A maker of welded steel frames wants to move its longest assemblies from hand welding to an arc-welding robot cell with a work positioner. One operator has to load and unload while the robot welds, so there must be two workplaces that change over. Seams run all round the work, and each job may call for one of three wires.

The cell works two shifts in a hall with spatter and grinding dust, at 5 to 40 °C. It stands on a concrete floor under a crane. The cabinet (400 V three-phase, 24 V), the 500 A welding source, the fence and 6 bar air are supplied by others. Torches and sensors fit a tool flange to ISO 9409-1-50-4-M6. No single electrical fault may release an axis brake.

| Need | Target or limit |
|---|---|
| Volume | 60 cells a year |
| Work with fixture, each workplace | 5 kN, 2.2 m long, turning in a 1.25 m circle |
| Its centre of mass | up to 150 mm off the turning axis |
| Height of the turning axis | at most 1.05 m |
| Tool payload | 15 kg |
| Torch reach | whole length of the work |
| Change of workplaces, loaded | at most 6 s |
| Torch repeatability | ±0.3 mm |
| Change of wire | at most 3 min |
| Floor for stands and turning work | 5.4 x 4.4 m |
| Headroom | 5.3 m |
| Heaviest single lift | 2 t |
| Build cost without cabinet, source and fence | 100,000 euros |

---

**Where the arm can stand**

The work sets the plan. I give it 2,500 mm between faceplates, which leaves 150 mm at each end of a 2.2 m assembly for brackets. With the two turning axes 820 mm either side of a central change axis, the outermost headstock corner sweeps a radius of about 1,965 mm.

A robot on the floor has to stay outside that circle. With a 250 mm base radius its first axis is 2,215 mm from the centre, and the end of a seam is then √(1,395² + 1,100²) = 1,777 mm away. The arm I can justify for 15 kg reaches 1,720 mm at the wrist, so it gets there only with the torch stretched toward the seam. Hung over the far workplace, the same arm is only 1,148 mm away horizontally. With the wire vertical, the wrist lies about 0.48 m above the seam and 0.40 m to one side. Turned square to the reach, that needs 1.42 m from the shoulder, against 1.47 m available; with the wrist on the near side of the seam it needs less, and with the wrist beyond the seam 1.66 m, which is too far.

A four-post gantry would carry the arm, but its front posts would stand where the operator and crane load. I use one column behind the sweep, its face 2,250 mm from the centre, with a boom forward to a pad 3,160 mm up. The column is a 500 mm box of 12 mm S235 plate, with I = 9.3 × 10⁸ mm⁴. The arm's 2.3 kN at 1.35 m gives 3.1 kN m and moves the pad by roughly 0.1 mm. Stiffness decides this section, not strength.

**Turning two loads**

A frame that changes workplaces about a horizontal axis must lift one full side when the other is empty: 5,000 × 0.82 = 4,100 N m. About a vertical axis gravity asks for no drive torque, so axis 7 is vertical and the frame is an H: a tapered box beam with four rising cross arms. The bending moment at the turntable's edge is about 9 kN m with the frame's own weight, or 5 MPa on a section modulus of 1.7 × 10⁶ mm³. The depth is there for stiffness.

The loads contribute 685 kg m² by their distance and 410 by their length; I estimate 2,100 for the frame. Axis 7 has 2,200 N m rated, from an 8 N m motor through 354:1. It reaches 50°/s in 1.3 s, so a half turn takes 4.9 s.

Each workplace has a driven headstock and a free tail. The off-centre load needs 5,000 × 0.15 = 750 N m, and the 161:1 cycloidal reducer is rated at 1,000. The tail's two 6012 bearings sit in a quill that floats 4 mm each way, so a hot fixture can grow without loading the bearings endwise. At 950 mm height the nearest fixed piece, the pedestal's top edge, is 704 mm from the turning axis.

**The arm, axis by axis**

Stretched out, axis 2 holds 15 kg at 1.68 m, 247 N m, plus about 540 for the links: 790 against 880 rated. Axis 1 carries no gravity torque; with about 135 kg m² it reaches 184°/s in half a second. Axis 3 needs about 240 of its 400 N m. Axes 1 and 2 use hollow reducers so that cables pass through the middle, with an offset pinion and wheel to the motor.

At the wrist, a full payload 90 mm beyond the flange is 215 mm from axis 5: 31.6 N m, or about 32.7 with the hand's own weight, against 33, and against 54 on axis 4. Axis 6 has 17 N m, which allows 15 kg at 115 mm off its centre. The three wrist motors sit behind the elbow, where they partly balance the forearm, and drive forward by two belts, a coupling and concentric shafts. The price is three bevel meshes to shim.

Foot and carousel are cast iron, since axis 2 doesn't lift them and iron is stiffer. Upper arm, elbow housing and forearm are A356. All are sand cast: 60 sets a year won't repay dies, and hollow links with several seats are poor weldments. Sand casting asks for 1.5° draft, even walls of about 7 to 9 mm, and pads that stand proud for milling. The wrist's fork and hand are machined from 6061, and the shaped covers over the joints are printed in PA12.

Axes 1 to 3 meet polyurethane buffers 1° beyond their range. Only where axis 1 turns away from the work does the controller end it sooner, at 80°, with the buffer at 171°.

**Bringing 500 A back**

A 120 mm² return lead that twists through every change of workplaces would wear. Instead, two 250 A brushes run on the back of each driven faceplate, and a fixed lead goes from there to a copper tube in the centre of axis 7. The tube turns with the beam; its 628 mm² carries 0.8 A/mm². Two more brushes under a brass track take the current out. Faceplates, brush holders and tube are insulated from the frame, so no bearing carries weld current.

**Cables and wires**

The servo harness twists inside the hollow axes. On axis 2 I fix it untwisted at mid-range: ±107.5° over 312 mm is 345°/m, and the cable allows 360. Axis 1 has 391 mm between its clamps. Fixed untwisted at 0°, the harness would twist 170° there, or 435°/m; with the axis held to ±140° instead, the torch with its wire vertical would stop about 0.1 m short of one end of the work. So I clamp it untwisted at 60° toward the work. The far end then twists it 163 − 60 = 103°, or 263°/m, and the controller ends the axis at 80° the other way, where 140° makes 358°/m. The torch cleaner, at about 50°, is still within reach. On axis 7 it is about 300 over the 612 mm from clamp to gland. The two workplaces' cables part some 400 mm above the clamp, and if the twist stays below that point it is about 450, which is too much. They have to stay together for at least 180 / 360 = 0.5 m; a life test must then settle this.

Three feeders on a crossbar each keep one wire threaded in its own hose package. An automatic changer would add mass at the wrist and a costly coupling, so the setter moves the package by hand: park one plug in its dock, latch the next into the torch. Balancers on jibs at 4.05 to 4.16 m carry the hoses.

Each brake coil is switched on both sides, by two separate controllers.

**Making and maintaining it**

The large frames are S235 plate and tube, welded, stress-relieved, and only then faced and bored. The pads that are faced therefore carry 2 mm of stock. Paint runs thin over a sharp edge, so the shop order has the free edges of the large cut plates broken by about 1 mm before painting. Motors, reducers, bearings, feeders and torch are bought.

Drive 7 goes into the pedestal from below, so its reducer comes out again only with the pedestal lifted. The pedestal is then anchored, and beam, cross arms and stations go on. The column, boom and assembled arm follow, and the crossbar and hoses come last. Motors 1 and 7 come out through capped 210 mm holes. Axes 7 to 9 have holes by which they are pinned during a motor change, and two screws free a brush holder with the faceplate in place. On axis 8 or 9 off-centre work puts 750 / 0.100 = 7,500 N on that pin. The diamond tip of an 8 mm pin, 7 mm deep in the aluminium brush carrier, would bear on about 16 mm² with some 480 MPa, and the aluminium yields near 275. The pin is therefore 16 mm thick and goes 17 mm into a steel bush, which it loads with about 100 MPa; the bush, 24 mm across and 20 mm long, passes 16 MPa on to the carrier. Across the 9 mm gap behind the faceplate the same force bends the pin with about 330 MPa, and its steel must be checked against that.

**Check against the brief**

- Volume: the processes suit 60 a year, as nothing needs hard tooling; the shop hours for each cell aren't worked out yet.
- Work: length, circle and off-centre torque met, with 2,500 mm between faceplates, 704 mm free radius and 750 of 1,000 N m. The fixture rests reach 231 mm in from the driven faceplates, and are unscrewed for work that is wide there. The 5 kN is to be tested: one loaded side tilts axis 7's bearing with up to 5,000 × 0.97 = 4,850 N m, which the reducer's maker must confirm.
- Turning height: met, 950 mm.
- Payload: possible only with its centre close to axis 6 and within 90 mm of the flange, and not shown even there: axis 5 has 1% to spare on an estimated hand. The hand's weight must be worked out, the buyer asked where the payload's centre lies, and reducer 5 made stronger if the sum then fails. Torch, bracket and sensor weigh about 3 kg.
- Reach: the arm is long enough along the whole axis of the work, but at its ends not with the wrist beyond the seam. One end lies 163° round axis 1, inside its 170°, and the harness is twisted there by 263 of the 360°/m allowed, so the torch gets to that end too. High seams right under the shoulder must be turned aside first; each fixture needs its own collision check.
- Change of workplaces: 4.9 s calculated, about 5.0 with both loads off centre outward; to be tested.
- Repeatability: to be tested. Play between pinion and wheel on axis 1 alone is 0.2 / 79 / 36.75 rad, or 0.15 mm at 2.2 m; the reducers' lost motion has to be added.
- Wire change: missed with the docks 3.5 m up, out of the setter's reach; to be tested once they are lowered.
- Floor: met, 4,865 x 3,930 mm. Headroom: met, 4,750 mm.
- Lift: met by estimate, about 1.7 t for the positioner; the whole cell is about 3.2 t.
- Brake fault: to be tested; two controllers must agree before a coil is fed.
- Tool flange: met, with four M6 on 50 mm, a 31.5 mm pilot and a 6 mm pin hole. Dust, heat and two shifts: to be tested. Before that, the life of reducers and brushes must be calculated, and so must the return lead's load inside the beam at 40 °C, since its 500 A holds in free air.
- Cost: not costed, which must be done before release. Plate weldments, hand-changed hoses and one faceplate for all four places serve it.

Weak spots remain. Should the controller let axis 1 run past 80° to its buffer at 171°, the harness is twisted by 231°, or 591°/m, and must be replaced. A second stop pin, a quarter turn from the first, would end the axis at 81° and has to be added; the waist ring's grease inlet and a dowel, which sit at that place, must move for it. Axis 7 has no hard stop and relies on controller, brake and switch. The wrist reducers are catalogue gear sets in special cases, with longer delivery.

**Operator beside arc and arm**

The model that follows has none of these changes; all three hold up its release.

- Above the beam nothing shields the loading operator from arc and arm, so loading while the robot welds is missed. A steel screen must stand on it between the workplaces; its height, the arm's room and the change time have to be worked out.
- The hose docks, 3.5 m up, must come down to hand height by the torch cleaner, with hose lengths to suit.
- Axis 7 needs a buffered stop, sized for the loaded frame, just beyond each workplace.

design.py (build123d, millimetres) builds the pieces and their assembly, and ends with product, the parts list, where each made piece names the folder of its shop programs. Its other words: bodies: what moves as one, the first standing still; joins: how the copies of a body hold; joints: a tree, each at 0 in the pose drawn; stops: copies that meet at the end of a range; couples: gears, screws, belts and cables; cables: drawn only; order: each copy with the way it comes from, and how far; show: about six seconds of the product at work; stands: false if it is held, hung or bolted down; mounted: what a wall, door or bench holds; carries: the load of its use; yearly: how many are made in a year; spec: the ratings, loads, sizes and flows of such a product; drives: what moves each axis; tools: tool points with their payload; harnesses: wires and cables with their ends, holds and runs, cut to length. Part 1 of 6:

FILE: design.py
"""Nine-axis arc-welding cell: a six-axis arm hung from a column over a two-station H-frame positioner."""
from collections import defaultdict, namedtuple
from contextlib import contextmanager
from functools import cache
from math import acos, asin, atan2, cos, degrees, hypot, pi, radians, sin, sqrt, tan

from build123d import *


def polar(r, angle, centre=(0, 0)):
    return centre[0] + r * cos(radians(angle)), centre[1] + r * sin(radians(angle))


def circle(d, count, first=0, centre=(0, 0)):
    return [polar(d / 2, first + 360 * k / count, centre) for k in range(count)]


def corners(u, v, centre=(0, 0)):
    return [(centre[0] + a * u, centre[1] + b * v) for a, b in ((1, 1), (-1, 1), (-1, -1), (1, -1))]


def rounded(u, v, r, centre=(0, 0)):
    """The corner circles of a rectangle that reaches u and v to each side."""
    return [(*p, r) for p in corners(u - r, v - r, centre)]


def paired(side):
    """An outline from its right side, which is listed upward."""
    return side + [(-u, *rest) for u, *rest in side[::-1]]


def span(a, b):
    return round(hypot(b[0] - a[0], b[1] - a[1]))


# ---- Standard sizes
PITCH = {3: 0.5, 4: 0.7, 5: 0.8, 6: 1, 8: 1.25, 10: 1.5, 12: 1.75, 16: 2, 20: 1.5, 25: 1.5}  # M20 and M25 are gland threads
TAP_DRILL = {3: 2.5, 4: 3.3, 5: 4.2, 6: 5, 8: 6.8, 10: 8.5, 12: 10.2, 16: 14, 20: 18.5, 25: 23.5}
CLEAR = {3: 3.4, 4: 4.5, 5: 5.5, 6: 6.6, 8: 9, 10: 11, 12: 13.5, 16: 17.5, 20: 22}
COUNTERBORE = {4: 8, 5: 10, 6: 11, 8: 15, 10: 18, 12: 20, 16: 26}
CAP_HEAD = {3: (5.5, 2.5), 4: (7, 3), 5: (8.5, 4), 6: (10, 5), 8: (13, 6), 10: (16, 8), 12: (18, 10), 16: (24, 14)}  # ISO 4762: head, key
BUTTON_HEAD = {3: (5.7, 1.65, 2), 4: (7.6, 2.2, 2.5), 5: (9.5, 2.75, 3)}  # ISO 7380: head, height, key
BEARINGS = {"MR128": (8, 12, 3.5), "688": (8, 16, 5), "608": (8, 22, 7), "6803": (17, 26, 5), "6808": (40, 52, 7), "6012": (60, 95, 18)}
KEY_PROUD = {2: 0.8, 4: 1.5, 5: 2, 6: 2.5}  # DIN 6885: height over the shaft, by width
KEY_LENGTH, KEY_ROOM, SHAFT_LEAD = 8, 0.3, 0.3
PLAY, PRESS, RUN = 0.04, 0.02, 0.1  # on diameter: pilots and bonded hubs, bearings pressed on shafts, easy and running fits
WIDE_PLAY, BOND, SLIDE = 0.3, 0.02, 0.02  # on diameter: pilots over 400, bonded outer rings, journals that slide in their bearings
SET_SCREW, GREASE_PLUG, PLUG_ACCESS = (5, 6), 10, 14  # ISO 4026: thread, length; a grease plug is as long as it is wide
CIRCLIPS = {8: (11, 7.6, 0.8, 0.9), 17: (22, 16.2, 1, 1.1), 36: (43, 34, 1.75, 1.85), 60: (70, 57, 2, 2.15)}  # DIN 471: outside, groove, thickness, groove's width
CIRCLIP_LUGS, SPIRAL_RING = {8: 3.2, 17: 3.8, 36: 5.6, 60: 7.4}, 19.6  # lugs over the groove; outside of the lugless ring for a 17 shaft
HARD_WASHERS, CASE_SCREW_SUNK = {8: (8.4, 15, 1.6, 16), 12: (13, 24, 2.5, 26)}, 20  # ISO 7092 and 7089, 300 HV: hole, outside, thickness, counterbore
Washer = namedtuple("Washer", "hole d thick sleeve")
INSULATING = {8: Washer(11, 20, 5, 3.5), 12: Washer(15, 24, 4, 9)}  # steel-faced washers with a sleeve, by thread
DIAMOND_PINS = {4: (4.02, 3.98, 1), 6: (6.02, 5.98, 1), 8: (8.02, 7.97, 1.5), 12: (12.03, 11.96, 2.5)}  # by the H7 hole: r6 shank, head, width of its lands
PLUG_GRIP = 0.6  # rubber plugs, on diameter
# Screws are of class 8.8, at the reducers 12.9. They take threadlocker, which also seals the holes into the gear rooms.
# "glue" is medium-strength retaining compound, which a puller frees cold: keys and flats carry the torque, shoulders and circlips locate.
# The reducers' flanges are bolted dry, and slip only above twice their peak torque; their pilots are sealed
# Grease is pumped in at one plug of each gear room, and leaves with the air at another
# A motor that closes a gear room has a shaft seal, and sealant under its flange
FACING = 2  # what is milled off a seat once its weldment is welded and stress-relieved
DRAFT, PAD = 1.5, 2  # castings: degrees, and how far a machined pad stands proud

# ---- Axes. Arm sizes are those of the upright arm: x forward, z from the foot, y along axes 2, 3 and 5
ARM_Y, PAD_Z = 1150, 3160
SHOULDER = (250, 700)
UPPER_ARM, ELBOW_OFFSET, FOREARM, HAND = 630, 200, 815, 125
POSE = {1: 0, 2: 100, 3: -165, 4: 0, 5: 16, 6: 0, 7: 0, 8: 0, 9: 0}
# The controller ends each range; axes 1 to 3 meet a buffer just beyond it, but axis 1 only toward the work: its harness ends the other way sooner
RANGE = {1: (-170, 80), 2: (-90, 125), 3: (-210, 80), 4: (-179, 179), 5: (-135, 135), 6: (-300, 300), 7: (-180, 180), 8: (-360, 360), 9: (-360, 360)}
SPEED = {1: 184, 2: 184, 3: 177, 4: 497, 5: 542, 6: 528, 7: 50, 8: 120, 9: 120}
CLAMPING_LENGTH, STATION_Y, STATION_Z = 2500, 820, 950  # work of 700 radius turns freely
OVERRUN, STOP_RADIUS, STOP_MIDDLE = 1, {1: 142, 2: 123, 3: 105}, {2: 90 + sum(RANGE[2]) / 2, 3: -90 - sum(RANGE[3]) / 2}
STOP_PIN, STOP_PIN_FOOT, STOP_SLEEVE, WAIST_LUG = 20, (28, 44), (28, 22), 16  # of axis 1; diameter and length
BUFFER, BUFFER_STUD, BUFFER_Y, STOP_TOP, LUG_TIP, LUG_FACE = (25, 30), (8, 10), 127, 140, 115, {2: 19, 3: 24}  # of axes 2 and 3
BUFFER_SEATS = {2: (50, -15), 3: (0, 12)}  # degrees from the stop's middle to the radius that is square to a buffer; its seat from there
SECTOR_KEY, SECTOR_KEY_END, SECTOR_POCKET, SECTOR_SCREWS = 40, 151, (20, 10), [polar(116.5, a) for a in (-30, 0, 30)]
STOP_BLOCK, STOP_BLOCK_SCREWS = (26, 76, 20), [(STOP_RADIUS[3], 25), (STOP_RADIUS[3], -25)]
BUFFER_THREAD, STOP_THREAD, STOP_BOSS = BUFFER_STUD[1] + 3, 23, 30  # blind threads in the sector and under the block, and the boss there

# ---- Servo motors and reducers
# Flanges, pilots and shafts are the catalogue's; the reducers' bolt circles are evenly spaced but for the largest one's output
Servo = namedtuple("Servo", "flange pilot pcd screw ear length shaft reach key")
LARGE = Servo(130, 110, 145, 8, 12, 185, 19, 40, 6)
MEDIUM = Servo(100, 95, 115, 8, 12, 150, 19, 40, 6)
SMALL = Servo(60, 50, 70, 5, 7, 120, 14, 30, 5)
MOTOR_PILOT_DEPTH, SHAFT_THREAD = 4, (6, 16)  # DIN 332 D in the end of a 19 shaft
Cycloid = namedtuple("Cycloid", "flange thick pilot nose length output face case_screw case_holes out_screw out_holes port")
HOLLOW_100 = Cycloid(250, 25, 210, 215, 52, 190, 60, 8, circle(233, 12, 15), 12, circle(150, 8, 22.5), (52, 0))
HOLLOW_500 = Cycloid(560, 40, 470, 470, 85, 440, 93, 12, circle(520, 12, 15), 16, [polar(200, a) for a in (60, 90, 120, 240, 270, 300)], (120, 0))
SOLID_42 = Cycloid(160, 20, 134, 132, 42, 118, 50, 6, circle(147, 16, 11.25), 10, circle(92, 9), (0, 0))
SOLID_100 = Cycloid(190, 22, 158, 158, 55, 142, 68, 8, circle(175, 16, 11.25), 12, circle(116, 12, 15), (0, 0))
SHOULDER_CLOCK, SHOULDER_HOLES = (STOP_MIDDLE[2] - 15) % 30, circle(233, 12, STOP_MIDDLE[2] - 30)  # reducer 2 is turned to suit its stop
SHOULDER_RECESS = HOLLOW_100.flange + 26
THRUST_RING = (26, 6)  # width and thickness of the steel rings that spread the output screws' force on the upper arm
WAIST_INLET_Z, SHOULDER_INLET, ELBOW_INLET, TABLE_INLET, STATION_INLET = -24, polar(58, 20, SHOULDER), polar(58, 10), (180, 0), (0, 72)
OUTPUT_RECESS = 3  # each link is centred on its reducer's output
SOLID_PILOT_DEPTH, SOLID_WALL = 15, 30
HOLLOW_PILOT_DEPTH, GEAR_ROOM, PINION_ROOM, GEAR_CASE = 9, 39, 42, 54
WHEEL_Z, WHEEL_WIDTH, WHEEL_BORE, WHEEL_HOLES = -36, 18, 72, circle(94, 4, 45)
PINION_Z, PINION_WIDTH, PINION_HOLE, PINION_HUB = -37, 22, 47, (32, 14)
INPUT_SCREW_SEAT = 18  # under the output's face
MAIN_MODULE, PINION_TEETH, ARM_WHEEL_TEETH, TABLE_WHEEL_TEETH = 2, 21, 79, 199
ARM_CENTRES, TABLE_CENTRES = (MAIN_MODULE * (PINION_TEETH + z) / 2 for z in (ARM_WHEEL_TEETH, TABLE_WHEEL_TEETH))
BACKLASH, TABLE_BACKLASH = 0.05, 0.08  # of the module, off each gear of a mesh; the table wheel's allows for its reducer's wide pilot
TUBE_D, TUBE_BORE, SEAL_D, SEAL_WIDTH = 60, 52, 72, 8

# ---- Foot and carousel
FOOT_HEIGHT, FOOT_FLANGE, FOOT_BASE, FOOT_WALL, FOOT_DECK = 283, 496, 20, 8, 16
FOOT_PLAN = [(0, 0, 174), (-140, 110, 64), (-140, -110, 64)]
FOOT_OPENING = [(30, 50, 48), (-152, 80, 18), (-152, -80, 18), (30, -50, 48)]
FOOT_BOLTS = [polar(225, s * a) for a in (45, 112, 168) for s in (1, -1)]
DECK_BOLTS = [polar(140, s * a) for a in (25, 70, 115) for s in (1, -1)]
FOOT_DOWELS, DECK_DOWELS = circle(450, 2), circle(280, 2, 90)
FOOT_PANEL, FOOT_PANEL_Y, FOOT_PANEL_FACE = (-50, 185), 180, rounded(132, 74, 10, (0, 10))
RING_D = 340
WAIST_SEAT = FOOT_HEIGHT + GEAR_CASE
NECK_TOP, NECK_FLOOR, NECK_POCKET, NECK_BOSS, CABLE_HOLE = WAIST_SEAT + 3, 420, 316, 215, 80
CAROUSEL_SIDE = [(*SHOULDER, 156), (-123, 737, -170), (-180, 492, 45), (-180, 425, 45), (135, 550, 128)]
CAROUSEL_Y, CAROUSEL_BLEND, CAROUSEL_WALL = (-178, 130), 34, 8
SHOULDER_SEAT, MOTOR_2_ANGLE, WAIST_TIE_ANGLE = 80, 231.5, 168
MOTOR_2 = polar(ARM_CENTRES, MOTOR_2_ANGLE, SHOULDER)
MOTOR_2_PAD = [(*SHOULDER, 73), *((*polar(73, MOTOR_2_ANGLE + a, MOTOR_2), 15) for a in (-45, 45))]
OVAL = [(*SHOULDER, 102), (*polar(152, MOTOR_2_ANGLE, SHOULDER), 100)]
OVAL_SCREWS = [polar(c[2] - 7, MOTOR_2_ANGLE + a + turn, c) for c, turn in zip(OVAL, (180, 0)) for a in (-50, 50)]
SIDE_WINDOW, SIDE_LIP, SIDE_SHEET = [(-140, 480, 12), (10, 494, 12), (40, 560, 12)], 16, 1.5
SIDE_SCREWS = [polar(c[2] + SIDE_LIP / 2, a, c) for c, a in zip(SIDE_WINDOW, (195, 305, 45))]
COVER_LIP, COVER_RECESS, COVER_WALL = 14, 4, 14
ZERO_NOTCH, ZERO_NOTCH_Z, ZERO_NOTCH_DEPTH = 36, NECK_TOP + 12, 3
RIM_SCREWS, RIM_SCREW_Y, SPARE_THREAD = (80, 140), 90, 10  # degrees about axis 2; they close the threads for lifting eyes

# ---- Upper arm
UPPER_SIDE = [(0, 0, 135), (330, -690, -600), (UPPER_ARM, 0, 88), (330, 690, -600)]
UPPER_Y, UPPER_PARTING, UPPER_BLEND, UPPER_WALL = (142, 250), 195, 16, 9
CHANNEL, CHANNEL_DEPTH = [(205, 0, 58), (425, 0, 48)], 14
ELBOW_POCKET = [(UPPER_ARM, 0, 66), (522, 42, 20), (522, -42, 20)]
SHOULDER_HUB, ELBOW_HUB, HUB_FLOOR = 215, 150, 158
DOME, DOME_OPENING, DOME_SEAT = [(0, 0, 112), (114, -72, 12), (114, 72, 12)], 190, 248
DOME_SCREWS = [polar(104, 125), polar(104, -125), (117, 75), (117, -75)]
LINER_FLOOR, LINER_WALL, LINER_RIM, LINER_SLOPE, LINER_ENTRY = 180, 3, 4, 50, (548, 214)
LINER_SCREWS, LINER_GRIP, LINER_PORT, LINER_FOAM = [(545, 32), (545, -32), (UPPER_ARM + 22, 0)], 8, 16, (3, 2)  # foam free and squeezed
CONDUIT_D, ARM_STUD = 28.5, (523, -34)
BRIDGE_SCREWS = [(487, z) for z in (-26, 0, 26)]  # close the threads for a hose holder

# ---- Elbow
ELBOW_SIDE = [(0, 0, 122), (-55, 262, 40), (-160, 262, 40), (-184, 240, 42), (-470, 46, -300), (-135, -42, 38), (-105, -98, 38)]
ELBOW_Y, ELBOW_BLEND, ELBOW_WALL = (-120, 112), 28, 9
BARREL_D, BARREL_END = 180, 226
CABLE_BOX, CABLE_BOX_Y, CONDUIT_ENTRY = [(80, 22, 16), (203, 52, 16), (203, 150, 16), (80, 150, 16)], 57, (180, 82)
ELBOW_COVER = [(0, 0, 80), (-105, 32, 26), (-122, -40, 22), (-98, -80, 24)]
ELBOW_COVER_SCREWS = [polar(73, 10), polar(19, 130, ELBOW_COVER[1]), polar(17, 245, ELBOW_COVER[3])]
ELBOW_SEAT, MOTOR_3_ANGLE, MOTOR_3_PAD = 78, 190, 128
STOP_FOOT = {2: SHOULDER_SEAT + HOLLOW_100.thick, 3: ELBOW_Y[1] - STOP_BLOCK[2]}
ELBOW_SPARES, BARREL_SPARE, BOX_SPARE = [(-63, 148), (-82, 185), (-44, 185), polar(88, 37)], (70, ELBOW_OFFSET), (112, 87)  # threads for hose holders
ELBOW_PLATE, ELBOW_PLATE_AT = [(-13, 0, 11), (13, 0, 11)], (28, 68)  # along the underside from the hub, and y
HOOD_X, HOOD_DEPTH, HOOD_HALF, HOOD_Z, HOOD_FACET, HOOD_SHEET, POST_THREAD = -214, 46, 89, (4, 272), 24, 1.5, 12
HOOD_FOAM, HOOD_FLANGE = (6, 4), 12  # the hood's edge sinks into foam, free and squeezed, on a flange in the housing
HOOD_SEAT = HOOD_X + HOOD_DEPTH + HOOD_FOAM[1]
HOOD_WELL, HOOD_PASSAGE = paired([(83, 9, 12), (83, 245, 12), (62, 266, 12)]), paired([(36, 24, 10), (72, 92, 10), (72, 241, 10), (58, 255, 10)])
# The three wrist motors stand on a block behind a bulkhead
BULKHEAD, BLOCK_FLOOR, BLOCK_BACK, BLOCK_TOP, TOWER_BACK = (20, 38), 10, -27, 256, -68
ROLL_TEETH, ROLL_PULLEY_X, ROLL_CENTRES = (30, 36), 2.5, 79.9
ROLL_AXIS = (0, ELBOW_OFFSET)
MOTOR_4_ANGLE, MOTOR_5_ANGLE, BELT_CENTRES = 243, 297, 80
MOTOR_4 = polar(ROLL_CENTRES, MOTOR_4_ANGLE, ROLL_AXIS)
MOTOR_5 = polar(BELT_CENTRES, MOTOR_5_ANGLE, ROLL_AXIS)
BLOCK_SCREWS, BLOCK_DOWELS = [(56, 240), (-56, 240), (63, 196), (-63, 196)], [(38, 243), (-38, 243)]
HOOD_POSTS, SHORT_POSTS = paired([(18, 245)]), paired([(75, 60)])
SLIDE_THICK, SLIDE_SCREWS, SLIDE_TRAVEL = 6, [(36, 20), (36, -11), (-18, -37)], 2  # motors 4 and 5 shift so far each way to tension their belts
BELT_SLACK, PULLEY_PASS = 5, 53  # they go in so much nearer the axis, with the belt slack
TOWER, BLOCK_ROOM = rounded(31, 31, 6, ROLL_AXIS), [(*ROLL_AXIS, 44), (-36, 135, 30), (-36, 85, 30), (36, 85, 30), (36, 135, 30)]  # open below, where the belts are reached
BEND_BELT_ROOM = [(*ROLL_AXIS, 26), (41, 85, 25), BLOCK_ROOM[-1]]
BLOCK_PAD = [(52, 236, 14), (36, 241, 11), (-36, 241, 11), (-52, 236, 14), (-52, 190, 17), (-40, 168, 14), (40, 168, 14), (52, 190, 17)]
ROLL_SEAT, ROLL_FLANGE, ROLL_PILOT, ROLL_OUTPUT, ROLL_FACE = 196, 160, 130, 110, 22
ROLL_CASE_HOLES, ROLL_OUT_HOLES = circle(148, 8, 22.5), circle(96, 6)
ROLL_SHAFT_X, ROLL_SHAFT_END, ROLL_KEYS = (-2, 206), 36, (7.5, 190)
BELT_PITCH, BELT_BACK, PULLEY_TEETH, PULLEY_WIDTH, PULLEY_X = 5, 1.7, 24, 9.5, -14  # HTD 5M
PULLEY_FLANGE, PULLEY_HUB, PULLEY_BOSS, BELT_WIDTH = 1, (28, 10), (10, 1.5), 9
SLIDE_SEATS = {4: BLOCK_BACK + ROLL_PULLEY_X - PULLEY_X, 5: BLOCK_BACK}  # each belt runs over its motor's shaft
COUPLING_HUB, COUPLING_X = 28, (-59, -37, -21)

# ---- Forearm and wrist
FOREARM_START, WRIST_BACK = ROLL_SEAT + ROLL_FACE - OUTPUT_RECESS, -115
FOREARM_END = FOREARM + WRIST_BACK
# x, half width, half height, corner radius, and how much wider the geared side is
FOREARM_ROWS = [(FOREARM_START, 67, 67, 66, 0), (652, 61, 59, 50, 0), (662, 72, 62, 33, 6), (669, 75, 63, 30, 7), (FOREARM_END, 75, 63, 30, 7)]
FOREARM_WALL, FOREARM_SPARE = 7, (680, -30)  # a thread for a hose holder
CROSS_X, ROOT_BORE, ROOT_PILOT, SPIGOT = -80, 50, 22, 3
SPIGOT_D = ROOT_BORE - 2 * PLAY  # milled, so with more play in its H7 bore than a turned pilot
CHEEK_ROOM = [(0, 0, 32), (CROSS_X, 0, 24)]
ROLLER_D, ROLLER_HUB, ROLLER_THROW, ROLLER_AT = 24, 14, 1.5, (CROSS_X / 2, 18.6)  # tensions the belt of axis 6
BELT_ROOM = [CHEEK_ROOM[0], (*ROLLER_AT, 17), CHEEK_ROOM[1]]
CHEEK_DOWEL, FLANGE_DOWEL, TRUNNION_SCREW_Y = (-109, 44), polar(12, 45), -27
FORK_GAP, CHEEK_R, CHEEK_SHEET, CHEEK_GASKET = 36, 58, 2, (1, 0.8)  # the gasket free and squeezed
BELT_FLOOR, BELT_OUT, GEAR_FLOOR, GEAR_OUT = 58, 72, 68, 79
ROOT_SCREWS, CHEEK_SCREWS, CHEEK_SCREW_SEAT = corners(10, 42), [(-106, 32), (-106, -32)], 59
CHEEK_COVER_SCREWS = [polar(53.5, a) for a in (-75, -25, 25, 75)] + [(x, y) for x in (-28, -69, -110) for y in (51.5, -51.5)] + [(-110, 0)]
CHEEK_MODULE, CHEEK_TEETH, CHEEK_GEAR_WIDTH = 1, 40, 8
SPINDLE_D, SPINDLE_FLAT, SPINDLE_START, SPINDLE_BEARING = 8, 3.2, 19, 35
SPINDLES = {"Cross": (BELT_FLOOR, 63.5, 69), "Bend": (GEAR_FLOOR, 73, 78)}  # where the outer bearing ends, the key's middle, the end
BEND_SHAFT_D, BEND_SHAFT_BORE, BEND_SHAFT_X = 17, 10, (-17, FOREARM + CROSS_X - 21)
BEND_KEYS = (PULLEY_X + 5, BEND_SHAFT_X[1] - 5.5)
# Circlips: the face that bears, and the side on which they lie. One locates the shaft at its front bearing, two hold the pulley
BEND_CLIPS = [(FOREARM_END + SPIGOT - BEARINGS["6803"][2], -1), (PULLEY_X + PULLEY_WIDTH + PULLEY_FLANGE, 1), (PULLEY_X, -1)]
HAND_BEARING, HAND_PINION_BACK = 24, 16
HAND_CLIP, ROLL_CLIP = (HAND_BEARING + BEARINGS["608"][2], 1), (ROLL_PULLEY_X, -1)
STEADY_X = (220, 470)  # two bushes keep the thin twist shaft from whirling
TWIST_SHAFT_X, HAND_SHAFT_X, SHAFT_FLATS = (-37, FOREARM + CROSS_X - 8), (8, 95), (9, 16)
BEND_OUTPUT, BEND_PILOT, BEND_FLANGE = 56, 72, 96
BEND_FACE, BEND_NOSE, BEND_SEAT, BEND_TOP = 23, 27, 54, 63  # with its bearing the size 20 unit is 45 long, and ends at GEAR_FLOOR
BEND_CASE_HOLES, BEND_OUT_HOLES = circle(84, 6, 30), circle(27, 4, 45)
HAND_Y, HAND_FLOOR, HAND_HUB, HAND_BLANK, HAND_NECK, HAND_NECK_X, HAND_END = (-34, BEND_FACE + OUTPUT_RECESS), 17, 31, 94, 52, (35, 79), 88
# Each of the wrist's gear rooms has a grease inlet and, opposite it, an outlet: side, level, place, depth of the drilling
WRIST_PLUG, WRIST_SPOT_FACE, WRIST_PORTS = 6, 10, {
    "Wrist root": [("+Y", 30, (-90, 24), 14), ("-Y", -30, (-90, -24), 14)],
    "Gear cheek": [("+Y", CHEEK_R - 1, (-58, 73), 34), ("-Y", -CHEEK_R, (-8, 73), 15)],
    "Hand": [("+X", HAND_HUB, (-8, 4), 18), ("-X", -HAND_HUB, (-8, 4), 18)],
}
TWIST_FLANGE, TWIST_PILOT, TWIST_CASE_HOLES, TWIST_OUT_HOLES = 70, 44, circle(62, 12, 15), circle(24, 4)
TOOL_FLANGE, TOOL_PILOT, TOOL_HOLES, TOOL_PIN = 63, 31.5, circle(50, 4, 45), (25, 0)  # ISO 9409-1-50-4-M6
SENSOR_END, SENSOR_HOLES, SENSOR_SOCKET, TORCH_SOCKET = 225, [(18, 0), (-18, 0)], (44, 0, 170), (25, 0, 80)
TORCH_AT, TORCH_LEAN, TORCH_SCREWS, BRACKET_WIDTH, BRACKET_GRIP = (296, -160), 12, [(72, 44), (102, 44)], 30, 58
TORCH_DOWELS = [(58, 52), (87, 44)]  # a changed torch comes back to its place

# ---- Connector panels and harness holds
PANEL, PANEL_WINDOW, PANEL_SCREWS = (210, 120, 4), rounded(89, 44, 10), corners(97, 52)
SOCKETS, SOCKET_SCREWS, SOCKET_BACK = [(66, 0), (9, 0)], [(0, 40), (0, -40)], -12
BRAKE_CHANNELS, BRAKE_AMPS = 6, 0.5
GLAND_THREAD, GLAND_HOLE, SERVO_GLAND, WELD_LEAD = 20, 7.2, 9.5, 18
BOARD, BOARD_AT, BOARD_HOLES, STANDOFF = (70, 76, 1.6), (-47, 0), corners(30, 33), 10
TIE_SHEET, TIE_OFFSET, TIE_FINGER, TIE_HOLES, TIE_TALL, TIE_SHORT = 3, 11, 14, [(26, 47), (26, 62)], 200, 80
# The harness twists on axis 2 between two clamps, each as near its cover as the bundle's bend allows
TIE_SHOULDER, TIE_UPPER, TIE_TONGUE = 150, 50, rounded(22, 20, 8, (0, -60))
UPPER_TIE_ANGLE = 90 - MOTOR_2_ANGLE - sum(RANGE[2]) / 2  # the tabs of both clamps point the same way in the middle of the range
CLIP_SCREW, CLIP_TAB = 20, 1.6
SUPPLY_D, SUPPLY_CLAMPS, SUPPLY_TAIL = 4 * [32] + 2 * [12], [(-80, lane) for lane in (120, 30, -60, -150)] + [(-40, 75), (-40, -15)], 740

# ---- Pedestal and beam
FLOOR_PLATE, ANCHORS = (870, 840, 25), corners(408, 390)
PEDESTAL, PEDESTAL_WALL, PEDESTAL_WINDOW_Z = (760, 740, 370), 15, 110
PEDESTAL_TOP = (776, 760, 30)
TABLE_SEAT, TABLE_SEAT_D = PEDESTAL[2] + FACING - HOLLOW_500.thick, HOLLOW_500.flange + 6
GEAR_CASE_PLAN = [(*p, 40) for p in circle(552, 8, 22.5)]
SAFETY_SWITCH, SAFETY_SCREWS = (-285, -276), [(-35, 0), (35, 0)]
ACTUATOR, ACTUATORS = (20, 5), corners(*SAFETY_SWITCH)[::2]  # one stands over the switch at each station
ZERO_LENS = 26
REFLECTOR = polar(PEDESTAL[1] / 2 + ZERO_LENS, 215)  # passes the zero switch once in each change of stations
TABLE_ZERO, TABLE_ZERO_PIN, TABLE_ZERO_MOUTH = (275, -215), 16, 36  # axis 7 is pinned here for a motor change
SERVICE_HOLE, BOOM_SERVICE = 210, (670, 0)  # motors 7 and 1 come out here
PAD_OPENING = [(0, 0, 120), (-160, 60, 15), (-160, -60, 15)]
LEAD_CLIPS = {"safety 1": (-348, 150), "safety 2": (-348, -130), "safety 3": (-220, -343), "zero 1": (348, 150), "zero 2": (348, 0)}
EARTH_STUD, EARTH_COLLAR = (200, 386), 5  # on floor plate and column foot
RETURN_SOCKET, RETURN_PLUG, RETURN_LUG, RETURN_CLIP = (-240, 300), 90, -23, (-240, 160)  # takes the welding source's return lead
# The weld current crosses axis 7 in a copper tube that turns with the beam, and leaves it by two brushes under a track
RETURN_TUBE, RETURN_TUBE_Z, RETURN_TRACK, RETURN_HUB, LINER_BORE = (45, 35), (245, 480), (138, 10), (60, 23), 30
TUBE_CLAMP, TUBE_CLAMP_SLIT, TUBE_CLAMP_PINCH = ((-50, 50), (-72, 45), (0, 25)), (6, -56), (34, 18)  # slit: width, end; screw: y, seat
TUBE_CLAMP_SCREWS, TUBE_CLAMP_STUDS = [(-30, -55), (30, -55)], [(-40, -12), (40, -12)]
TABLE_BRUSH_X, BRUSH_POST, BRUSH_POST_SCREWS, TABLE_TIE_OUT = 175, (30, 150, 80), [(88, 30), (88, -30)], 45
ZERO_SWITCH_Z, ZERO_SCREWS, POCKET_DEPTH, POCKET_SHEET = 227, [(-18, 12), (18, 12)], 48, 4
TURNTABLE, TURNTABLE_Z = (746, 580, 30), TABLE_SEAT + HOLLOW_500.face - OUTPUT_RECESS
BEAM_HALF, BEAM_END, WEB_END, BEAM_PLATE, PAD_PLATE = 100, 1750, 1270, 10, 25 - FACING
BEAM_BOTTOM, BEAM_TAPER, BEAM_TOP = TURNTABLE_Z + TURNTABLE[2], 518, 958
WINDOW, HATCH, HATCH_Z = rounded(293, 70, 8, (0, 741)), (610, 156, 3), 533
HATCH_SCREWS = corners(294, 67)
BEAM_CAP, RIB_X, RIB_Z, RIB_HOLE = (1124, 737), (360, 820), (BEAM_TOP + BEAM_TAPER) / 2 - BEAM_PLATE, 120
SHELF_Z, SHELF_SHEET, GLANDS = 660, 4, [(-42, 0), (42, 0)]
RIB_GLAND_Z = {"Servo": 690, "Weld": 590}

# ---- Cross arms and stations
ARM_X, ARM_RISE, ARM_TUBE, ARM_WALL, ARM_CORNER = (WEB_END + BEAM_END) / 2, 17, 300, 10, 25
ARM_FLANGE, ARM_HOLE = (445, 410, 25 - FACING), 200
ARM_RUN = STATION_Y - BEAM_HALF - ARM_FLANGE[2]
ARM_START, ARM_FLANGE_Z = -ARM_RUN / cos(radians(ARM_RISE)), STATION_Z - ARM_RUN * tan(radians(ARM_RISE))
ARM_BOLTS, ARM_DOWELS = corners(190, 135) + corners(148, 184), [(193, 85), (-193, -85)]
ARM_JACKS = corners(197, 182) + [(0, 184), (0, -184), (193, -85), (-193, 85)]
CUBE, CUBE_WALL, CUBE_OPENING, CUBE_LID, CUBE_PAD = 330, 14, 210, 256, 176
CUBE_BOLTS, LID_SCREWS, ARM_END_PLATE, CUBE_PILOT = circle(160, 6), circle(234, 4, 45), 20 - FACING, 100
CUBE_SPARES = [(-118, 92), (-134, 44), (-118, -92)]  # threads for a guard
CUBE_RIB = 90  # as thick as the reducer's boss, which it feeds from the riser above
CAP_SCREWS = circle(222, 3)
DRIVE_ARM_END, TAIL_ARM_END = -CUBE / 2 - ARM_END_PLATE, 158
HAND_HOLE, HAND_HOLE_Y, SIGHT_HOLE, END_HOLE = 140, -560, 50, 185
WELD_ENTRY = (-340, -70)  # the weld return goes into the arm here
CARRIER_D, CARRIER_LENGTH, CARRIER_SCREWS = 300, 62, circle(250, 4, 45)
CARRIER_DOWELS, CARRIER_SUNK = circle(250, 2, 90), 28  # the dowels fix the zero pin's hole to the headstock
STATION_ZERO, STATION_ZERO_PIN, ZERO_PIN_LENGTH = 100, 16, 50  # axes 8 and 9 are pinned at this radius for a motor change
ZERO_BUSH = (24, 20)  # diameter and length; it spreads the pin's force in the carrier
CARRIER_BORE = [(SOLID_100.flange + 2, 0, 34), (SOLID_100.nose + 8, 34, CARRIER_LENGTH)]  # clears the reducer's screws, then closes in to back the bush
CARRIER_FLAT, BRUSHES, BRUSH_SCREWS, BRUSH_PAD = -102, [(-125, 18), (-125, -18)], [(56, 46), (-56, 46)], 3
BRUSH_D, BRUSH_PLAY, BRUSH_LENGTH, BRUSH_CUP, BRUSH_CUP_FLOOR = 30, 0.2, 28, (40, 170, 40), 3
BRUSH_SPRING, BRUSH_SPRING_D, BRUSH_WIRE, BRUSH_BRAID = 14, 29.5, 2, 12
FACEPLATE, FACEPLATE_THICK, FACEPLATE_BORE, FACEPLATE_POCKET = [(165, 80), (110, 200)], 25, 60, (26, 17)
BRUSH_TRACK, HUB_INSULATOR = (286, 1), (154, 3)  # on the faceplate's back
HUB_FACE = BRUSH_TRACK[1] - HUB_INSULATOR[1]  # of reducer or tail spindle, from the faceplate's back
BRUSH_CUP_Z = SOLID_100.face + HUB_INSULATOR[1] - BRUSH_LENGTH - BRUSH_SPRING - BRUSH_CUP_FLOOR
TAIL_D, TAIL_PAD, TAIL_LENGTH, TAIL_PILOT, TAIL_SCREWS, TAIL_SUNK = 270, 20 - FACING, 54, 138, circle(220, 6), 17
QUILL_D, QUILL_Z, TAIL_FLOAT, TAIL_LIP, TAIL_RING_SCREWS = 110, (-64, 42), 4, 98, circle(122, 4, 45)
TAIL_BACK, TAIL_CLIP = QUILL_Z[0] - TAIL_FLOAT, (QUILL_Z[0], -1)
LEDGE, LEDGE_Z, LEDGE_SCREWS, REST_SCREWS = (280, 25, 70), -85, [(125, 0), (-125, 0)], [(90, 52), (-90, 52)]
FIXTURE_HOLES = corners(80, 172) + [(0, 172), (0, -172)] + [p for p in circle(176, 8, 22.5) if p[1] > LEDGE_Z + LEDGE[1]]
REST = (260, 195, 6)

# ---- Column and boom
COLUMN, COLUMN_Y, COLUMN_PLATE, KNEE_Z = 500, 2250, 12, 2450
COLUMN_FOOT, COLUMN_ANCHORS = (800, 800, 25), corners(345, 345) + circle(690, 4)
HEAD_Y, HEAD_Z = 2020, 2630
CAP, CAP_Y = (590, 810, 25), 2385
CAP_BOLTS, CAP_DOWELS = corners(225, 330) + corners(225, 110), corners(222, 220)[::2]
BOOM_Z, BOOM_FLOOR, BOOM_HALF, BOOM_PLATE = PAD_Z + CAP[2], 15, 190, 10
BOOM_SIDE = [(910, BOOM_Z + BOOM_FLOOR), (2740, BOOM_Z + BOOM_FLOOR), (2740, 3640), (1110, 3446), (1000, 3446)]
ARM_PAD, ARM_SEAT_D = (510, 510, CAP[2]), FOOT_FLANGE + 6
MAST_X, MAST_Y, MAST_TOP, MAST_TUBE, BRACE_Z = 255, 1750, 4750, 50, (3900, 4440)
GUIDE_FOOT, GUIDE_TIP, GUIDE_D, TUBE_WALL = (250, 930), (390, 540, 4440), 45, 3
OUTRIGGER, OUTRIGGER_TUBE, OUTRIGGER_Y, OUTRIGGER_Z, LEG_X = 1410, 60, 2300, 1090, -1277
SERVICE_SHELF, SERVICE_X = (620, 200, 10), -1035
CLEANER_X, CLEANER_SCREWS, CUTTER_X, CUTTER_SCREWS = -912, [(-140, 80), (140, 80)], -1236, [(-45, 80), (45, 80)]
AIR_UNIT, AIR_SCREWS = (2350, 1530), [(-58, 100), (58, 100)]

# ---- Crossbar
BAR_LENGTH, BAR, BAR_Y, BAR_Z, BAR_BOLTS = 2460, 60, 1050, 3488, [(-160, 0), (160, 0)]
BAR_BUSH, BAR_BUSH_FLANGE = 16, (30, 8)  # takes the screw's force through the hollow bar
SLOT_MOUTH, SLOT_LIP, SLOT_WIDTH, SLOT_DEPTH, SLOT_GRIP = 10, 5, 20, 14, 12
FEEDER_X, FEEDER, FEEDER_SCREWS, INSULATOR = (-835, 0, 880), (190, 430, 300), [(-110, 0), (110, 0)], 8
FEEDER_FRONT, FEEDER_OUTLET, OUTLET_SHANK = -94, (0, FEEDER[2] - 62), (25, 16)  # the socket screws into the drive block behind the front
DOCK_X, DOCK, DOCK_SHEET, DOCK_SCREWS = (-1150, -390, 1145), (156, 70), 3, [(-45, 0), (45, 0)]
HANGERS = [(-615, 4160, 0), (258, 4050, -8), (632, 4160, -33)]  # x, height of the jib, its swing
POST_D, POST_Y, POST_FOOT, CLAMP_SCREWS = 60, 972, 3400, [(-50, 0), (50, 0)]
JIB_D, JIB_LENGTH, JIB_REACH, BALANCER_DROP = 30, 830, 680, 195
SADDLES, SADDLE_BAIL, HOSE_D = [(-660, 300, 3140), (85, 310, 3350), (-110, 560, 2820)], 52, 34
CORD_D, CORD_END = 4, 24
COUPLING_D, COUPLING_SEAT, COUPLING_RISE, COUPLING_BEND, COUPLING_LOCK = 40, (58, 38), 210, (50, 165), [(0, 66)]
COUPLING_PLUG, COUPLING_GROOVE, COUPLING_LENGTH, TORCH_SEAT = 34, (35, 5, 11), 100, 20  # every package plugs into the torch, or into its dock
JIB_COLLAR, COLLAR_SCREW, FEEDER_LID, FEEDER_LATCH_Y = 190, [(21, 13)], 28, -85

# ---- Mastering: each arm axis has a reamed seat for a gauge pin in both of its links. At the zero of axes 2 to 5 the two pins
# cross and touch; at that of axes 1 and 6 they stand in line, and a gauge slides over both. Side, level, place
GAUGE_PIN, GAUGE_DEPTH = 4, 6
GAUGE_SEATS = {
    "Waist ring": [("-Y", -RING_D / 2, (0, -12))],
    "Carousel": [("-Y", ZERO_NOTCH_DEPTH - RING_D / 2, (0, ZERO_NOTCH_Z)), ("+Y", CAROUSEL_Y[1], (SHOULDER[0] + GAUGE_PIN, SHOULDER[1] - 147))],
    "Upper arm": [("-X", -UPPER_SIDE[0][2], (165, 0)), ("+X", UPPER_ARM + UPPER_SIDE[2][2], (165, 0))],
    "Elbow housing": [("+Y", ELBOW_Y[1], (GAUGE_PIN, 98)), ("+X", BARREL_END, (GAUGE_PIN, ELBOW_OFFSET + 86))],
    "Forearm": [("+Z", FOREARM_ROWS[0][2], (BARREL_END + 8, 0))],
    "Belt cheek": [("+X", CHEEK_R, (GAUGE_PIN, 46))],
    "Hand": [("-Y", -HAND_NECK / 2, (0, CHEEK_R + 10))],
    "Tool flange": [("-Y", -TOOL_FLANGE / 2, (0, -8))],
}


# ======== Features that many pieces share. "X", "Y" or "Z" names an axis; points across it are (y, z), (x, z) or (x, y)
CUT = Mode.SUBTRACT
WAYS = {"+X": (1, 0, 0), "-X": (-1, 0, 0), "+Y": (0, 1, 0), "-Y": (0, -1, 0), "+Z": (0, 0, 1), "-Z": (0, 0, -1)}
CENTRE = [(0, 0)]
ON_BASE = (Align.CENTER, Align.CENTER, Align.MIN)
UNDER_FACE = (Align.CENTER, Align.CENTER, Align.MAX)


def across(axis, level):
    return {"X": Plane.YZ.offset(level), "Y": Plane.XZ.offset(-level), "Z": Plane.XY.offset(level)}[axis]


def spots(side, level, points=CENTRE):
    """Places on the face that looks toward side, each with its z out of the face."""
    plane = across(side[1], level)
    return [Plane(plane.from_local_coords(tuple(p[:2])), plane.x_dir, WAYS[side]).location for p in points]


def shifted(points, by):
    return [(p[0] + by[0], p[1] + by[1], *p[2:]) for p in points]


def band(circles, grow=0):
    """The outline that runs anticlockwise round circles (u, v, r); a negative radius is a hollow."""
    circles = [(u, v, r + grow) for u, v, r in circles]
    pairs = list(zip(circles, circles[1:] + circles[:1]))
    normals = [degrees(atan2(b[1] - a[1], b[0] - a[0]) + asin((a[2] - b[2]) / hypot(b[0] - a[0], b[1] - a[1]))) - 90 for a, b in pairs]
    with BuildSketch() as sketch:
        with BuildLine():
            for k, (a, b) in enumerate(pairs):
                before, after = normals[k - 1], normals[k]
                sweep = (after - before) % 360 - (360 if a[2] < 0 else 0)
                ThreePointArc(*(polar(a[2], before + sweep * f, a) for f in (0, 0.5, 1)))
                Line(polar(a[2], after, a), polar(b[2], after, b))
        make_face()
    return sketch.sketch


def polygon(points):
    with BuildSketch() as sketch:
        with BuildLine():
            Polyline(*points, close=True)
        make_face()
    return sketch.sketch


def prism(sketch, start, end, axis="Z", mode=Mode.ADD):
    extrude(across(axis, start) * sketch, end - start, dir=WAYS["+" + axis], mode=mode)


def drafted(circles, start, end, axis="Y", grow=0, angle=DRAFT, mode=Mode.ADD):
    """A prism that narrows from start to end."""
    face = (across(axis, start) * band(circles, grow)).face()
    extrude(face if sum(face.normal_at()) * (end - start) > 0 else -face, abs(end - start), taper=angle, mode=mode)


def block(x, y, z, edge=0, mode=Mode.ADD):
    with BuildPart() as one:
        with Locations((x[0], y[0], z[0])):
            Box(x[1] - x[0], y[1] - y[0], z[1] - z[0], align=Align.MIN)
        if edge:
            fillet(one.edges(), edge)
    add(one.part, mode=mode)


def rod(d, start, end, axis="Z", at=CENTRE, mode=Mode.ADD):
    with Locations(*spots("+" + axis, min(start, end), at)):
        Cylinder(d / 2, abs(end - start), align=ON_BASE, mode=mode)


def bore(d, start, end, axis="Z", at=CENTRE):
    rod(d, start, end, axis, at, CUT)


def drill(places, d, depth):
    with Locations(*places):
        Cylinder(d / 2, depth, align=UNDER_FACE, mode=CUT)


def seat(places, d, depth, lead=0.5):
    """A fitting bore with a lead-in chamfer."""
    drill(places, d, depth)
    with Locations(*places):
        Cone(d / 2, d / 2 + lead, lead, align=UNDER_FACE, mode=CUT)


def tap(places, m, depth, blind=True):
    drill(places, m, depth)
    if blind:
        drill(places, TAP_DRILL[m], depth + 2 * PITCH[m])


def counterbore(places, m, sunk, depth):
    drill(places, CLEAR[m], depth)
    drill(places, COUNTERBORE[m], sunk)


def turned(outside, inside=(), edge=0.5, axis="Z", at=(0, 0), mode=Mode.ADD):
    """A body of revolution from steps (d, from, to) in rising order, with its outer edges chamfered."""
    inside = inside or [(0, outside[0][1], outside[-1][2])]
    points = [Vector(d / 2, z) for d, *ends in outside for z in ends] + [Vector(d / 2, z) for d, *ends in inside for z in ends][::-1]
    profile = []
    for a, p, b in zip(points[-1:] + points, points, points[1:] + points[:1]):
        sharp = edge and p.X > 0 and (p - a).cross(b - p).Z > 0 and min((p - a).length, (b - p).length) > 2.2 * edge
        profile += [p + (q - p).normalized() * edge for q in (a, b)] if sharp else [p]
    place = spots("+" + axis, 0, [at])[0]
    revolve(place * (Plane.XZ * polygon(profile)), Axis(place.position, WAYS["+" + axis]), mode=mode)


def pillow(circles, sides, blend, grow=0, parting=0):
    """A cast body: a side outline drawn both ways along y from the parting, its edges blended."""
    with BuildPart() as body:
        for y in sides:
            drafted(circles, parting, y, grow=grow)
        ends = body.faces().filter_by(Plane.XZ).sort_by(Axis.Y)
        fillet(ends[0].edges() + ends[-1].edges(), blend)
    return body.part


def slab(width, height, thick, corner=0):
    if corner:
        prism(band(rounded(width / 2, height / 2, corner)), 0, thick)
    else:
        Box(width, height, thick, align=ON_BASE)


def keyway_top(d, width):
    return d / 2 + KEY_PROUD[width] + KEY_ROOM


def keyway(d, width, start, end):
    block((0, keyway_top(d, width)), (-width / 2, width / 2), (start, end), mode=CUT)


def groove_ends(d, face, side):
    return sorted((face, face + side * CIRCLIPS[d][3]))


def groove(d, face, side):
    ends = groove_ends(d, face, side)
    turned([(CIRCLIPS[d][0], *ends)], [(CIRCLIPS[d][1], *ends)], 0, mode=CUT)


def gauge_places(name):
    return [spots(side, level, [at])[0] for side, level, at in GAUGE_SEATS.get(name, ())]


def gauge_seats(name):
    drill(gauge_places(name), GAUGE_PIN, GAUGE_DEPTH)


def port_places(name):
    """Each with the depth of its drilling and of its thread."""
    return [(spots(side, level, [at])[0], depth, min(depth - 2, 16)) for side, level, at, depth in WRIST_PORTS[name]]

def grease_ports(name):
    for at, depth, thread in port_places(name):
        tap([at], WRIST_PLUG, thread, blind=False)
        drill([at], TAP_DRILL[WRIST_PLUG], depth)


def key_floor(d, width):
    return d / 2 + KEY_PROUD[width] - width


def key_outline(width, z=0):
    return band([(0, z + s * (KEY_LENGTH - width) / 2, width / 2) for s in (-1, 1)])


def keyseat(d, width, z):
    prism(key_outline(width, z), key_floor(d, width), d, "X", CUT)


def set_screw_place(hub):
    """Opposite the keyway, in the middle of a hub (d, length) that ends at z = 0."""
    return spots("-X", -hub[0] / 2, [(0, -hub[1] / 2)])


def ring_seat(number):
    return BEARINGS[number][1] + BOND


def pilot(d):
    return d - (WIDE_PLAY if d > 400 else PLAY)


def flat(start, end):
    block((SPINDLE_FLAT, SPINDLE_D), (-SPINDLE_D, SPINDLE_D), (start, end), mode=CUT)


def d_bore(start, end):
    with BuildSketch() as hole:
        Circle(SPINDLE_D / 2)
        split(bisect_by=Plane.YZ.offset(SPINDLE_FLAT), keep=Keep.BOTTOM)
    prism(hole.sketch, start, end, mode=CUT)


def half_tooth(module, teeth, r, backlash):
    """Half the angle that a 20 degree involute tooth takes at radius r."""
    pressure = radians(20)
    roll = acos(min(1, module * teeth / 2 * cos(pressure) / r))
    return degrees((pi / 2 - backlash) / teeth + tan(pressure) - pressure - tan(roll) + roll)


def spur(module, teeth, backlash=BACKLASH):
    """The outline of a spur gear with a tooth on +x."""
    radii = [module * (teeth / 2 + f) for f in (-1.25, -0.1, 1)]
    root, tip = (half_tooth(module, teeth, r, backlash) for r in radii[::2])
    edges = []
    for k in range(teeth):
        a, b = 360 * k / teeth, 360 * (k + 1) / teeth
        edges += [Edge.make_three_point_arc(*(polar(r, a + s * half_tooth(module, teeth, r, backlash)) for r in radii)) for s in (-1, 1)]
        edges += [Edge.make_line(polar(radii[2], a - tip), polar(radii[2], a + tip)), Edge.make_line(polar(radii[0], a + root), polar(radii[0], b - root))]
    return Face(Wire(edges))


def folded(points, thick):
    """The section of bent sheet round its middle line; the inner radius is one thickness."""
    points = [Vector(p) for p in points]
    ways = [(b - a).normalized() for a, b in zip(points, points[1:])]
    normals = [Vector(-w.Y, w.X) * (thick / 2) for w in ways]
    mitres = [normals[0], *((a + b) / (1 + cos(radians(a.get_angle(b)))) for a, b in zip(normals, normals[1:])), normals[-1]]
    with BuildSketch() as sketch:
        add(polygon([p - m for p, m in zip(points, mitres)] + [p + m for p, m in zip(points, mitres)][::-1]))
        for p, m, a, b in zip(points[1:], mitres[1:], ways, ways[1:]):
            inner = m * a.cross(b).normalized().Z
            fillet(sketch.vertices().sort_by_distance(p + inner)[0], thick)
            fillet(sketch.vertices().sort_by_distance(p - inner)[0], 2 * thick)
    return sketch.sketch


def motor_holes(servo, angle=0, centre=(0, 0)):
    return circle(servo.pcd, 4, 45 + angle, centre)


def motor_seat(servo, side, level, centre=(0, 0), angle=0, thread=18):
    seat(spots(side, level, [centre]), servo.pilot, MOTOR_PILOT_DEPTH)
    tap(spots(side, level, motor_holes(servo, angle, centre)), servo.screw, thread)


# ======== Standard parts
def make_screw(standard, m, length):
    with BuildPart() as screw:
        rod(m, -length, 0)
        if standard == "ISO4017":
            prism(polygon(circle(1.5 * m / cos(pi / 6), 6)), 0, 0.625 * m)
        else:
            d, high, key = BUTTON_HEAD[m] if standard == "ISO7380" else (CAP_HEAD[m][0], m, CAP_HEAD[m][1])
            rod(d, 0, high)
            chamfer(screw.edges().sort_by(Axis.Z)[-1], high * (0.7 if standard == "ISO7380" else 0.1))
            prism(polygon(circle(key / cos(pi / 6), 6)), 0.45 * high, high, mode=CUT)
    return screw.part


def make_nut(m, flats, high):
    with BuildPart() as nut:
        prism(polygon(circle(flats / cos(pi / 6), 6, 30)), 0, high)
        bore(m, 0, high)
    return nut.part


def make_pin(d, length):
    with BuildPart() as pin:
        turned([(d, 0, length)], edge=0.6)
    return pin.part


def make_diamond_pin(d, length):
    """Its lower half is pressed in; the head is relieved at 60 degrees, and bears on two lands toward +y and -y"""
    shank, head, land = DIAMOND_PINS[d]
    tip = (sqrt(head ** 2 - land ** 2) + land / tan(pi / 6)) / 2
    with BuildPart() as pin:
        turned([(shank, 0, length / 2), (head, length / 2, length)], edge=0.6)
        with BuildSketch(Plane.XY.offset(length / 2)):
            Circle(d)
            add(polygon([(tip * tan(pi / 6), 0), (0, tip), (-tip * tan(pi / 6), 0), (0, -tip)]), mode=CUT)
        extrude(amount=length, mode=CUT)
    return pin.part


def make_set_screw(m, length):
    with BuildPart() as screw:
        rod(m, -length, 0)
        prism(polygon(circle(m / 2 / cos(pi / 6), 6)), -m / 2, 0, mode=CUT)
    return screw.part


def make_washer_screw():
    with BuildPart() as screw:
        turned([(3, -5, 0), (10, 0, 0.8), (5.7, 0.8, 2.3)], edge=0)
        prism(polygon(circle(2 / cos(pi / 6), 6)), 1, 3, mode=CUT)
    return screw.part


def make_anchor(nut, height):
    """Only what stands over the floor; it goes on 150 into the concrete"""
    with BuildPart() as anchor:
        rod(20, 0, height)
        prism(polygon(circle(30 / cos(pi / 6), 6, 30)), FLOOR_PLATE[2], FLOOR_PLATE[2] + nut)
    return anchor.part


def make_ring(d, hole, length, edge=0.0):
    with BuildPart() as ring:
        turned([(d, 0, length)], [(hole, 0, length)], edge)
    return ring.part


def make_circlip(d):
    (outside, inside, thick, _), lug, gap = CIRCLIPS[d], CIRCLIP_LUGS[d], d / 12
    with BuildPart() as clip:
        block((0, outside), (-gap - lug, gap + lug), (0, thick))
        rod(inside + 2 * lug, 0, thick, mode=Mode.INTERSECT)
        rod(outside, 0, thick)
        bore(inside, 0, thick)
        block((0, outside), (-gap, gap), (0, thick), mode=CUT)
        bore(0.4 * lug, 0, thick, at=[polar((inside + lug) / 2, s * degrees(asin((2 * gap + lug) / (inside + lug)))) for s in (-1, 1)])
    return clip.part


def make_spiral_ring():
    _, inside, thick, _ = CIRCLIPS[BEND_SHAFT_D]
    with BuildPart() as ring:
        turned([(SPIRAL_RING, 0, thick)], [(inside, 0, thick)], 0)
        block((0, SPIRAL_RING), (-1, 1), (0, thick), mode=CUT)
    return ring.part


def make_insulating_washer(m):
    w = INSULATING[m]
    with BuildPart() as washer:
        turned([(w.hole - WIDE_PLAY, -w.sleeve, 0), (w.d, 0, w.thick)], [(m + 0.5, -w.sleeve, w.thick)], 0)
    return washer.part


def make_key(width):
    with BuildPart() as key:
        prism(key_outline(width), 0, width, "X")
    return key.part


def make_bearing(number, outer):
    d, outside, width = BEARINGS[number]
    gap, land, track = RUN / 2 * outer, d + (outside - d) * 0.32, d + (outside - d) * 0.62
    race = [(land + gap, 0, width * 0.3 - gap / 2), (track + gap, width * 0.3 - gap / 2, width * 0.7 + gap / 2), (land + gap, width * 0.7 + gap / 2, width)]
    with BuildPart() as ring:
        turned(*(([(outside, 0, width)], race) if outer else (race, [(d, 0, width)])), edge=0)
        chamfer(ring.edges().filter_by(GeomType.CIRCLE).group_by(SortBy.RADIUS)[-outer], 0.3)
        if outer:  # the seals lie under the rings' faces
            drill(spots("-Z", 0) + spots("+Z", width), d + (outside - d) * 0.72, 0.3)
    return ring.part


def make_plug(hole, head, screws=()):
    with BuildPart() as plug:
        turned([(hole + PLUG_GRIP, -8, 0), (head, 0, 3)], [(hole - 4, -8, 0), (0, 0, 3)], edge=0.8)
        if screws:
            rod(12, 0, 3, at=screws)
            bore(CLEAR[5], 0, 3, at=screws)
    return plug.part


def make_square_plug(size):
    with BuildPart() as plug:
        slab(size, size, 3, 2 * TUBE_WALL)
        prism(band(rounded(size / 2, size / 2, 2 * TUBE_WALL), PLUG_GRIP / 2 - TUBE_WALL), -8, 0)
    return plug.part


def make_gland(hole, mouth, m=25):
    """A gland or conduit fitting, its thread pointing to -z."""
    with BuildPart() as gland:
        turned([(m, -8, 0), (max(mouth + 7, m + 2), 0, 30)], edge=1)
        prism(polygon(circle(max(mouth + 14, m + 10), 6)), 0, 7)
        bore(hole, -8, 30)
        bore(mouth, 8, 30)
    return gland.part


def make_earth_stud(m, lug):
    """The ring terminal lies between its collar and its nut."""
    with BuildPart() as stud:
        turned([(m, -m - 4, 3 * m)])
        for z in (0, EARTH_COLLAR + lug):
            prism(polygon(circle(1.9 * m, 6)), z, z + EARTH_COLLAR)
    return stud.part


def make_slot_nut():
    with BuildPart() as nut:
        block((-10, 10), (0.8 - SLOT_WIDTH / 2, SLOT_WIDTH / 2 - 0.8), (0.5 - SLOT_DEPTH, -SLOT_LIP))
        bore(8, -SLOT_DEPTH, 0)
    return nut.part


# ======== Servo motors: flange face at z = 0, shaft toward +z, sockets toward +x
def motor_levels(servo):
    """Where the stator and the brake end."""
    return -round(0.6 * servo.length), -round(0.82 * servo.length)


def motor_sockets(servo):
    """The mouths of the power and the encoder socket."""
    (stator, brake), x = motor_levels(servo), servo.flange / 2 + (8 if servo is SMALL else 14)
    return (x, 0, (stator + brake) / 2), (x, 0, (brake - servo.length) / 2)


def motor_section(servo):
    with BuildSketch() as section:
        Rectangle(servo.flange, servo.flange)
        Rectangle(*[servo.pcd - CAP_HEAD[servo.screw][0] - 3] * 2, rotation=45, mode=Mode.INTERSECT)
    return section.sketch


def motor_socket(servo, which):
    x, y, z = motor_sockets(servo)[which]
    if servo is SMALL:
        block((x - 14, x), (-8, 8), (z - 6, z + 6))
    else:
        block((x - 24, x - 11), (-11, 11), (z - 11, z + 11))
        rod(17 - 5 * which, x - 11, x, "X", [(y, z)])


def make_stator(servo):
    end = motor_levels(servo)[0]
    with BuildPart() as stator:
        prism(band(rounded(servo.flange / 2, servo.flange / 2, servo.flange / 8)), -servo.ear, 0)
        prism(motor_section(servo), end, -servo.ear)
        turned([(servo.pilot - PLAY, 0, MOTOR_PILOT_DEPTH - 1)])
        bore(CLEAR[servo.screw], -servo.ear, 0, at=motor_holes(servo))
        bore(servo.shaft + 6 + RUN / 2, end, MOTOR_PILOT_DEPTH)
        bore(servo.flange / 2 + 1, end + 10, -servo.ear)
    return stator.part


def make_rotor(servo):
    end, brake = motor_levels(servo)
    with BuildPart() as rotor:
        turned([(8, 8 - servo.length, brake + 8), (servo.flange * 0.6, brake + 8, brake + 12), (servo.shaft + 6, brake + 12, end + 10 + RUN),
                (servo.flange / 2, end + 10 + RUN, -servo.ear - RUN), (servo.shaft + 6, -servo.ear - RUN, 3), (servo.shaft - PLAY, 3, servo.reach)], edge=0)
        block((0, servo.shaft / 2 + KEY_PROUD[servo.key]), (-servo.key / 2, servo.key / 2), (servo.reach - 20, servo.reach - 2))
        if servo is not SMALL:
            drill(spots("+Z", servo.reach), *SHAFT_THREAD)
    return rotor.part


def make_brake(servo):
    front, back = motor_levels(servo)
    with BuildPart() as brake:
        prism(motor_section(servo), back, front)
        motor_socket(servo, 0)
        bore(servo.shaft + 8, back, front)
        bore(servo.flange * 0.6 + 2, back + 7.5, back + 12.5)
    return brake.part


def make_encoder(servo):
    front = motor_levels(servo)[1]
    with BuildPart() as encoder:
        turned([(servo.flange - 8, -servo.length, front)], edge=2)
        motor_socket(servo, 1)
        bore(10, 6 - servo.length, front)
    return encoder.part


# ======== Cycloidal reducers: the case's seat at z = 0, the output toward +z
def main_bearing(r, start, end, gap=0.0):
    return [(pilot(r.output) + gap, start, 14 - gap / 2), (r.output + 8 + gap, 14 - gap / 2, 34 + gap / 2), (pilot(r.output) + gap, 34 + gap / 2, end)]


def make_cycloid_case(r, tapped=False):
    hollow = r in (HOLLOW_100, HOLLOW_500)
    back = 1 - (HOLLOW_PILOT_DEPTH if hollow else SOLID_PILOT_DEPTH)
    with BuildPart() as case:
        turned([(pilot(r.pilot), back, 0), (r.flange, 0, r.thick), (pilot(r.nose), r.thick, r.length)],
               [(80 + RUN if hollow else 40, back, -3), *main_bearing(r, -3, r.length, RUN)])
        bore(r.case_screw if tapped else CLEAR[r.case_screw], 0, r.thick, at=r.case_holes)
        if tapped:
            bore(COUNTERBORE[r.out_screw], back, 0, at=r.out_holes)
    return case.part


def make_cycloid_output(r, through=False):
    lip = r.face - SEAL_WIDTH - 2
    inside = [(90, -2, lip - 6), (TUBE_D + 4, lip - 6, lip), (SEAL_D, lip, r.face)] if r in (HOLLOW_100, HOLLOW_500) else [(34, -2, lip), (0, lip, r.face)]
    with BuildPart() as output:
        turned(main_bearing(r, -2, r.face), inside)
        bore(GREASE_PLUG, -2, r.face, at=[r.port])
        if through:
            counterbore(spots("-Z", -2, r.out_holes), r.out_screw, 20, r.face + 2)
        else:
            bore(r.out_screw, r.face - 2 * r.out_screw, r.face, at=r.out_holes)
    return output.part


def make_centre_gear(r):
    top = WHEEL_Z + WHEEL_WIDTH
    with BuildPart() as gear:
        turned([(WHEEL_BORE - PLAY, top - 4, top), (110, top, -8 - RUN), (80, -8 - RUN, RUN - 3), (88, RUN - 3, r.face - 18)], [(TUBE_D + 4, top - 4, r.face - 18)])
        bore(6, top, top + 9, at=WHEEL_HOLES)
    return gear.part


def make_input_gear(r):
    """Keyed; a screw through its middle draws it onto the end of the motor's shaft."""
    end, head = LARGE.reach - SOLID_WALL, r.face - INPUT_SCREW_SEAT
    with BuildPart() as gear:
        turned([(32, -18, end + 6), (20, end + 6, head + 6)], [(LARGE.shaft, -18, end), (CLEAR[6], end, head), (COUNTERBORE[6], head, head + 6)])
        keyway(LARGE.shaft, LARGE.key, -18, end)
    return gear.part


def make_thrust_ring(r):
    d, (width, thick) = round(2 * hypot(*r.out_holes[0])), THRUST_RING
    with BuildPart() as ring:
        turned([(d + width, 0, thick)], [(d - width, 0, thick)], 0)
        bore(CLEAR[r.out_screw], 0, thick, at=r.out_holes)
    return ring.part


def make_shoulder_thrust_ring():
    """A tongue between two of its screws carries the upper arm's tie bracket"""
    d, (width, thick) = round(2 * hypot(*HOLLOW_100.out_holes[0])), THRUST_RING
    with BuildSketch() as opening:
        Circle((d - width) / 2)
        add(band(TIE_TONGUE), mode=CUT)
        fillet(opening.vertices().group_by(Axis.Y)[0], 4)
    with BuildPart() as ring:
        rod(d + width, 0, thick)
        prism(opening.sketch, 0, thick, mode=CUT)
        bore(CLEAR[HOLLOW_100.out_screw], 0, thick, at=HOLLOW_100.out_holes)
        tap(spots("+Z", thick, tie_holes(UPPER_TIE_ANGLE)), 5, thick, blind=False)
    return ring.part
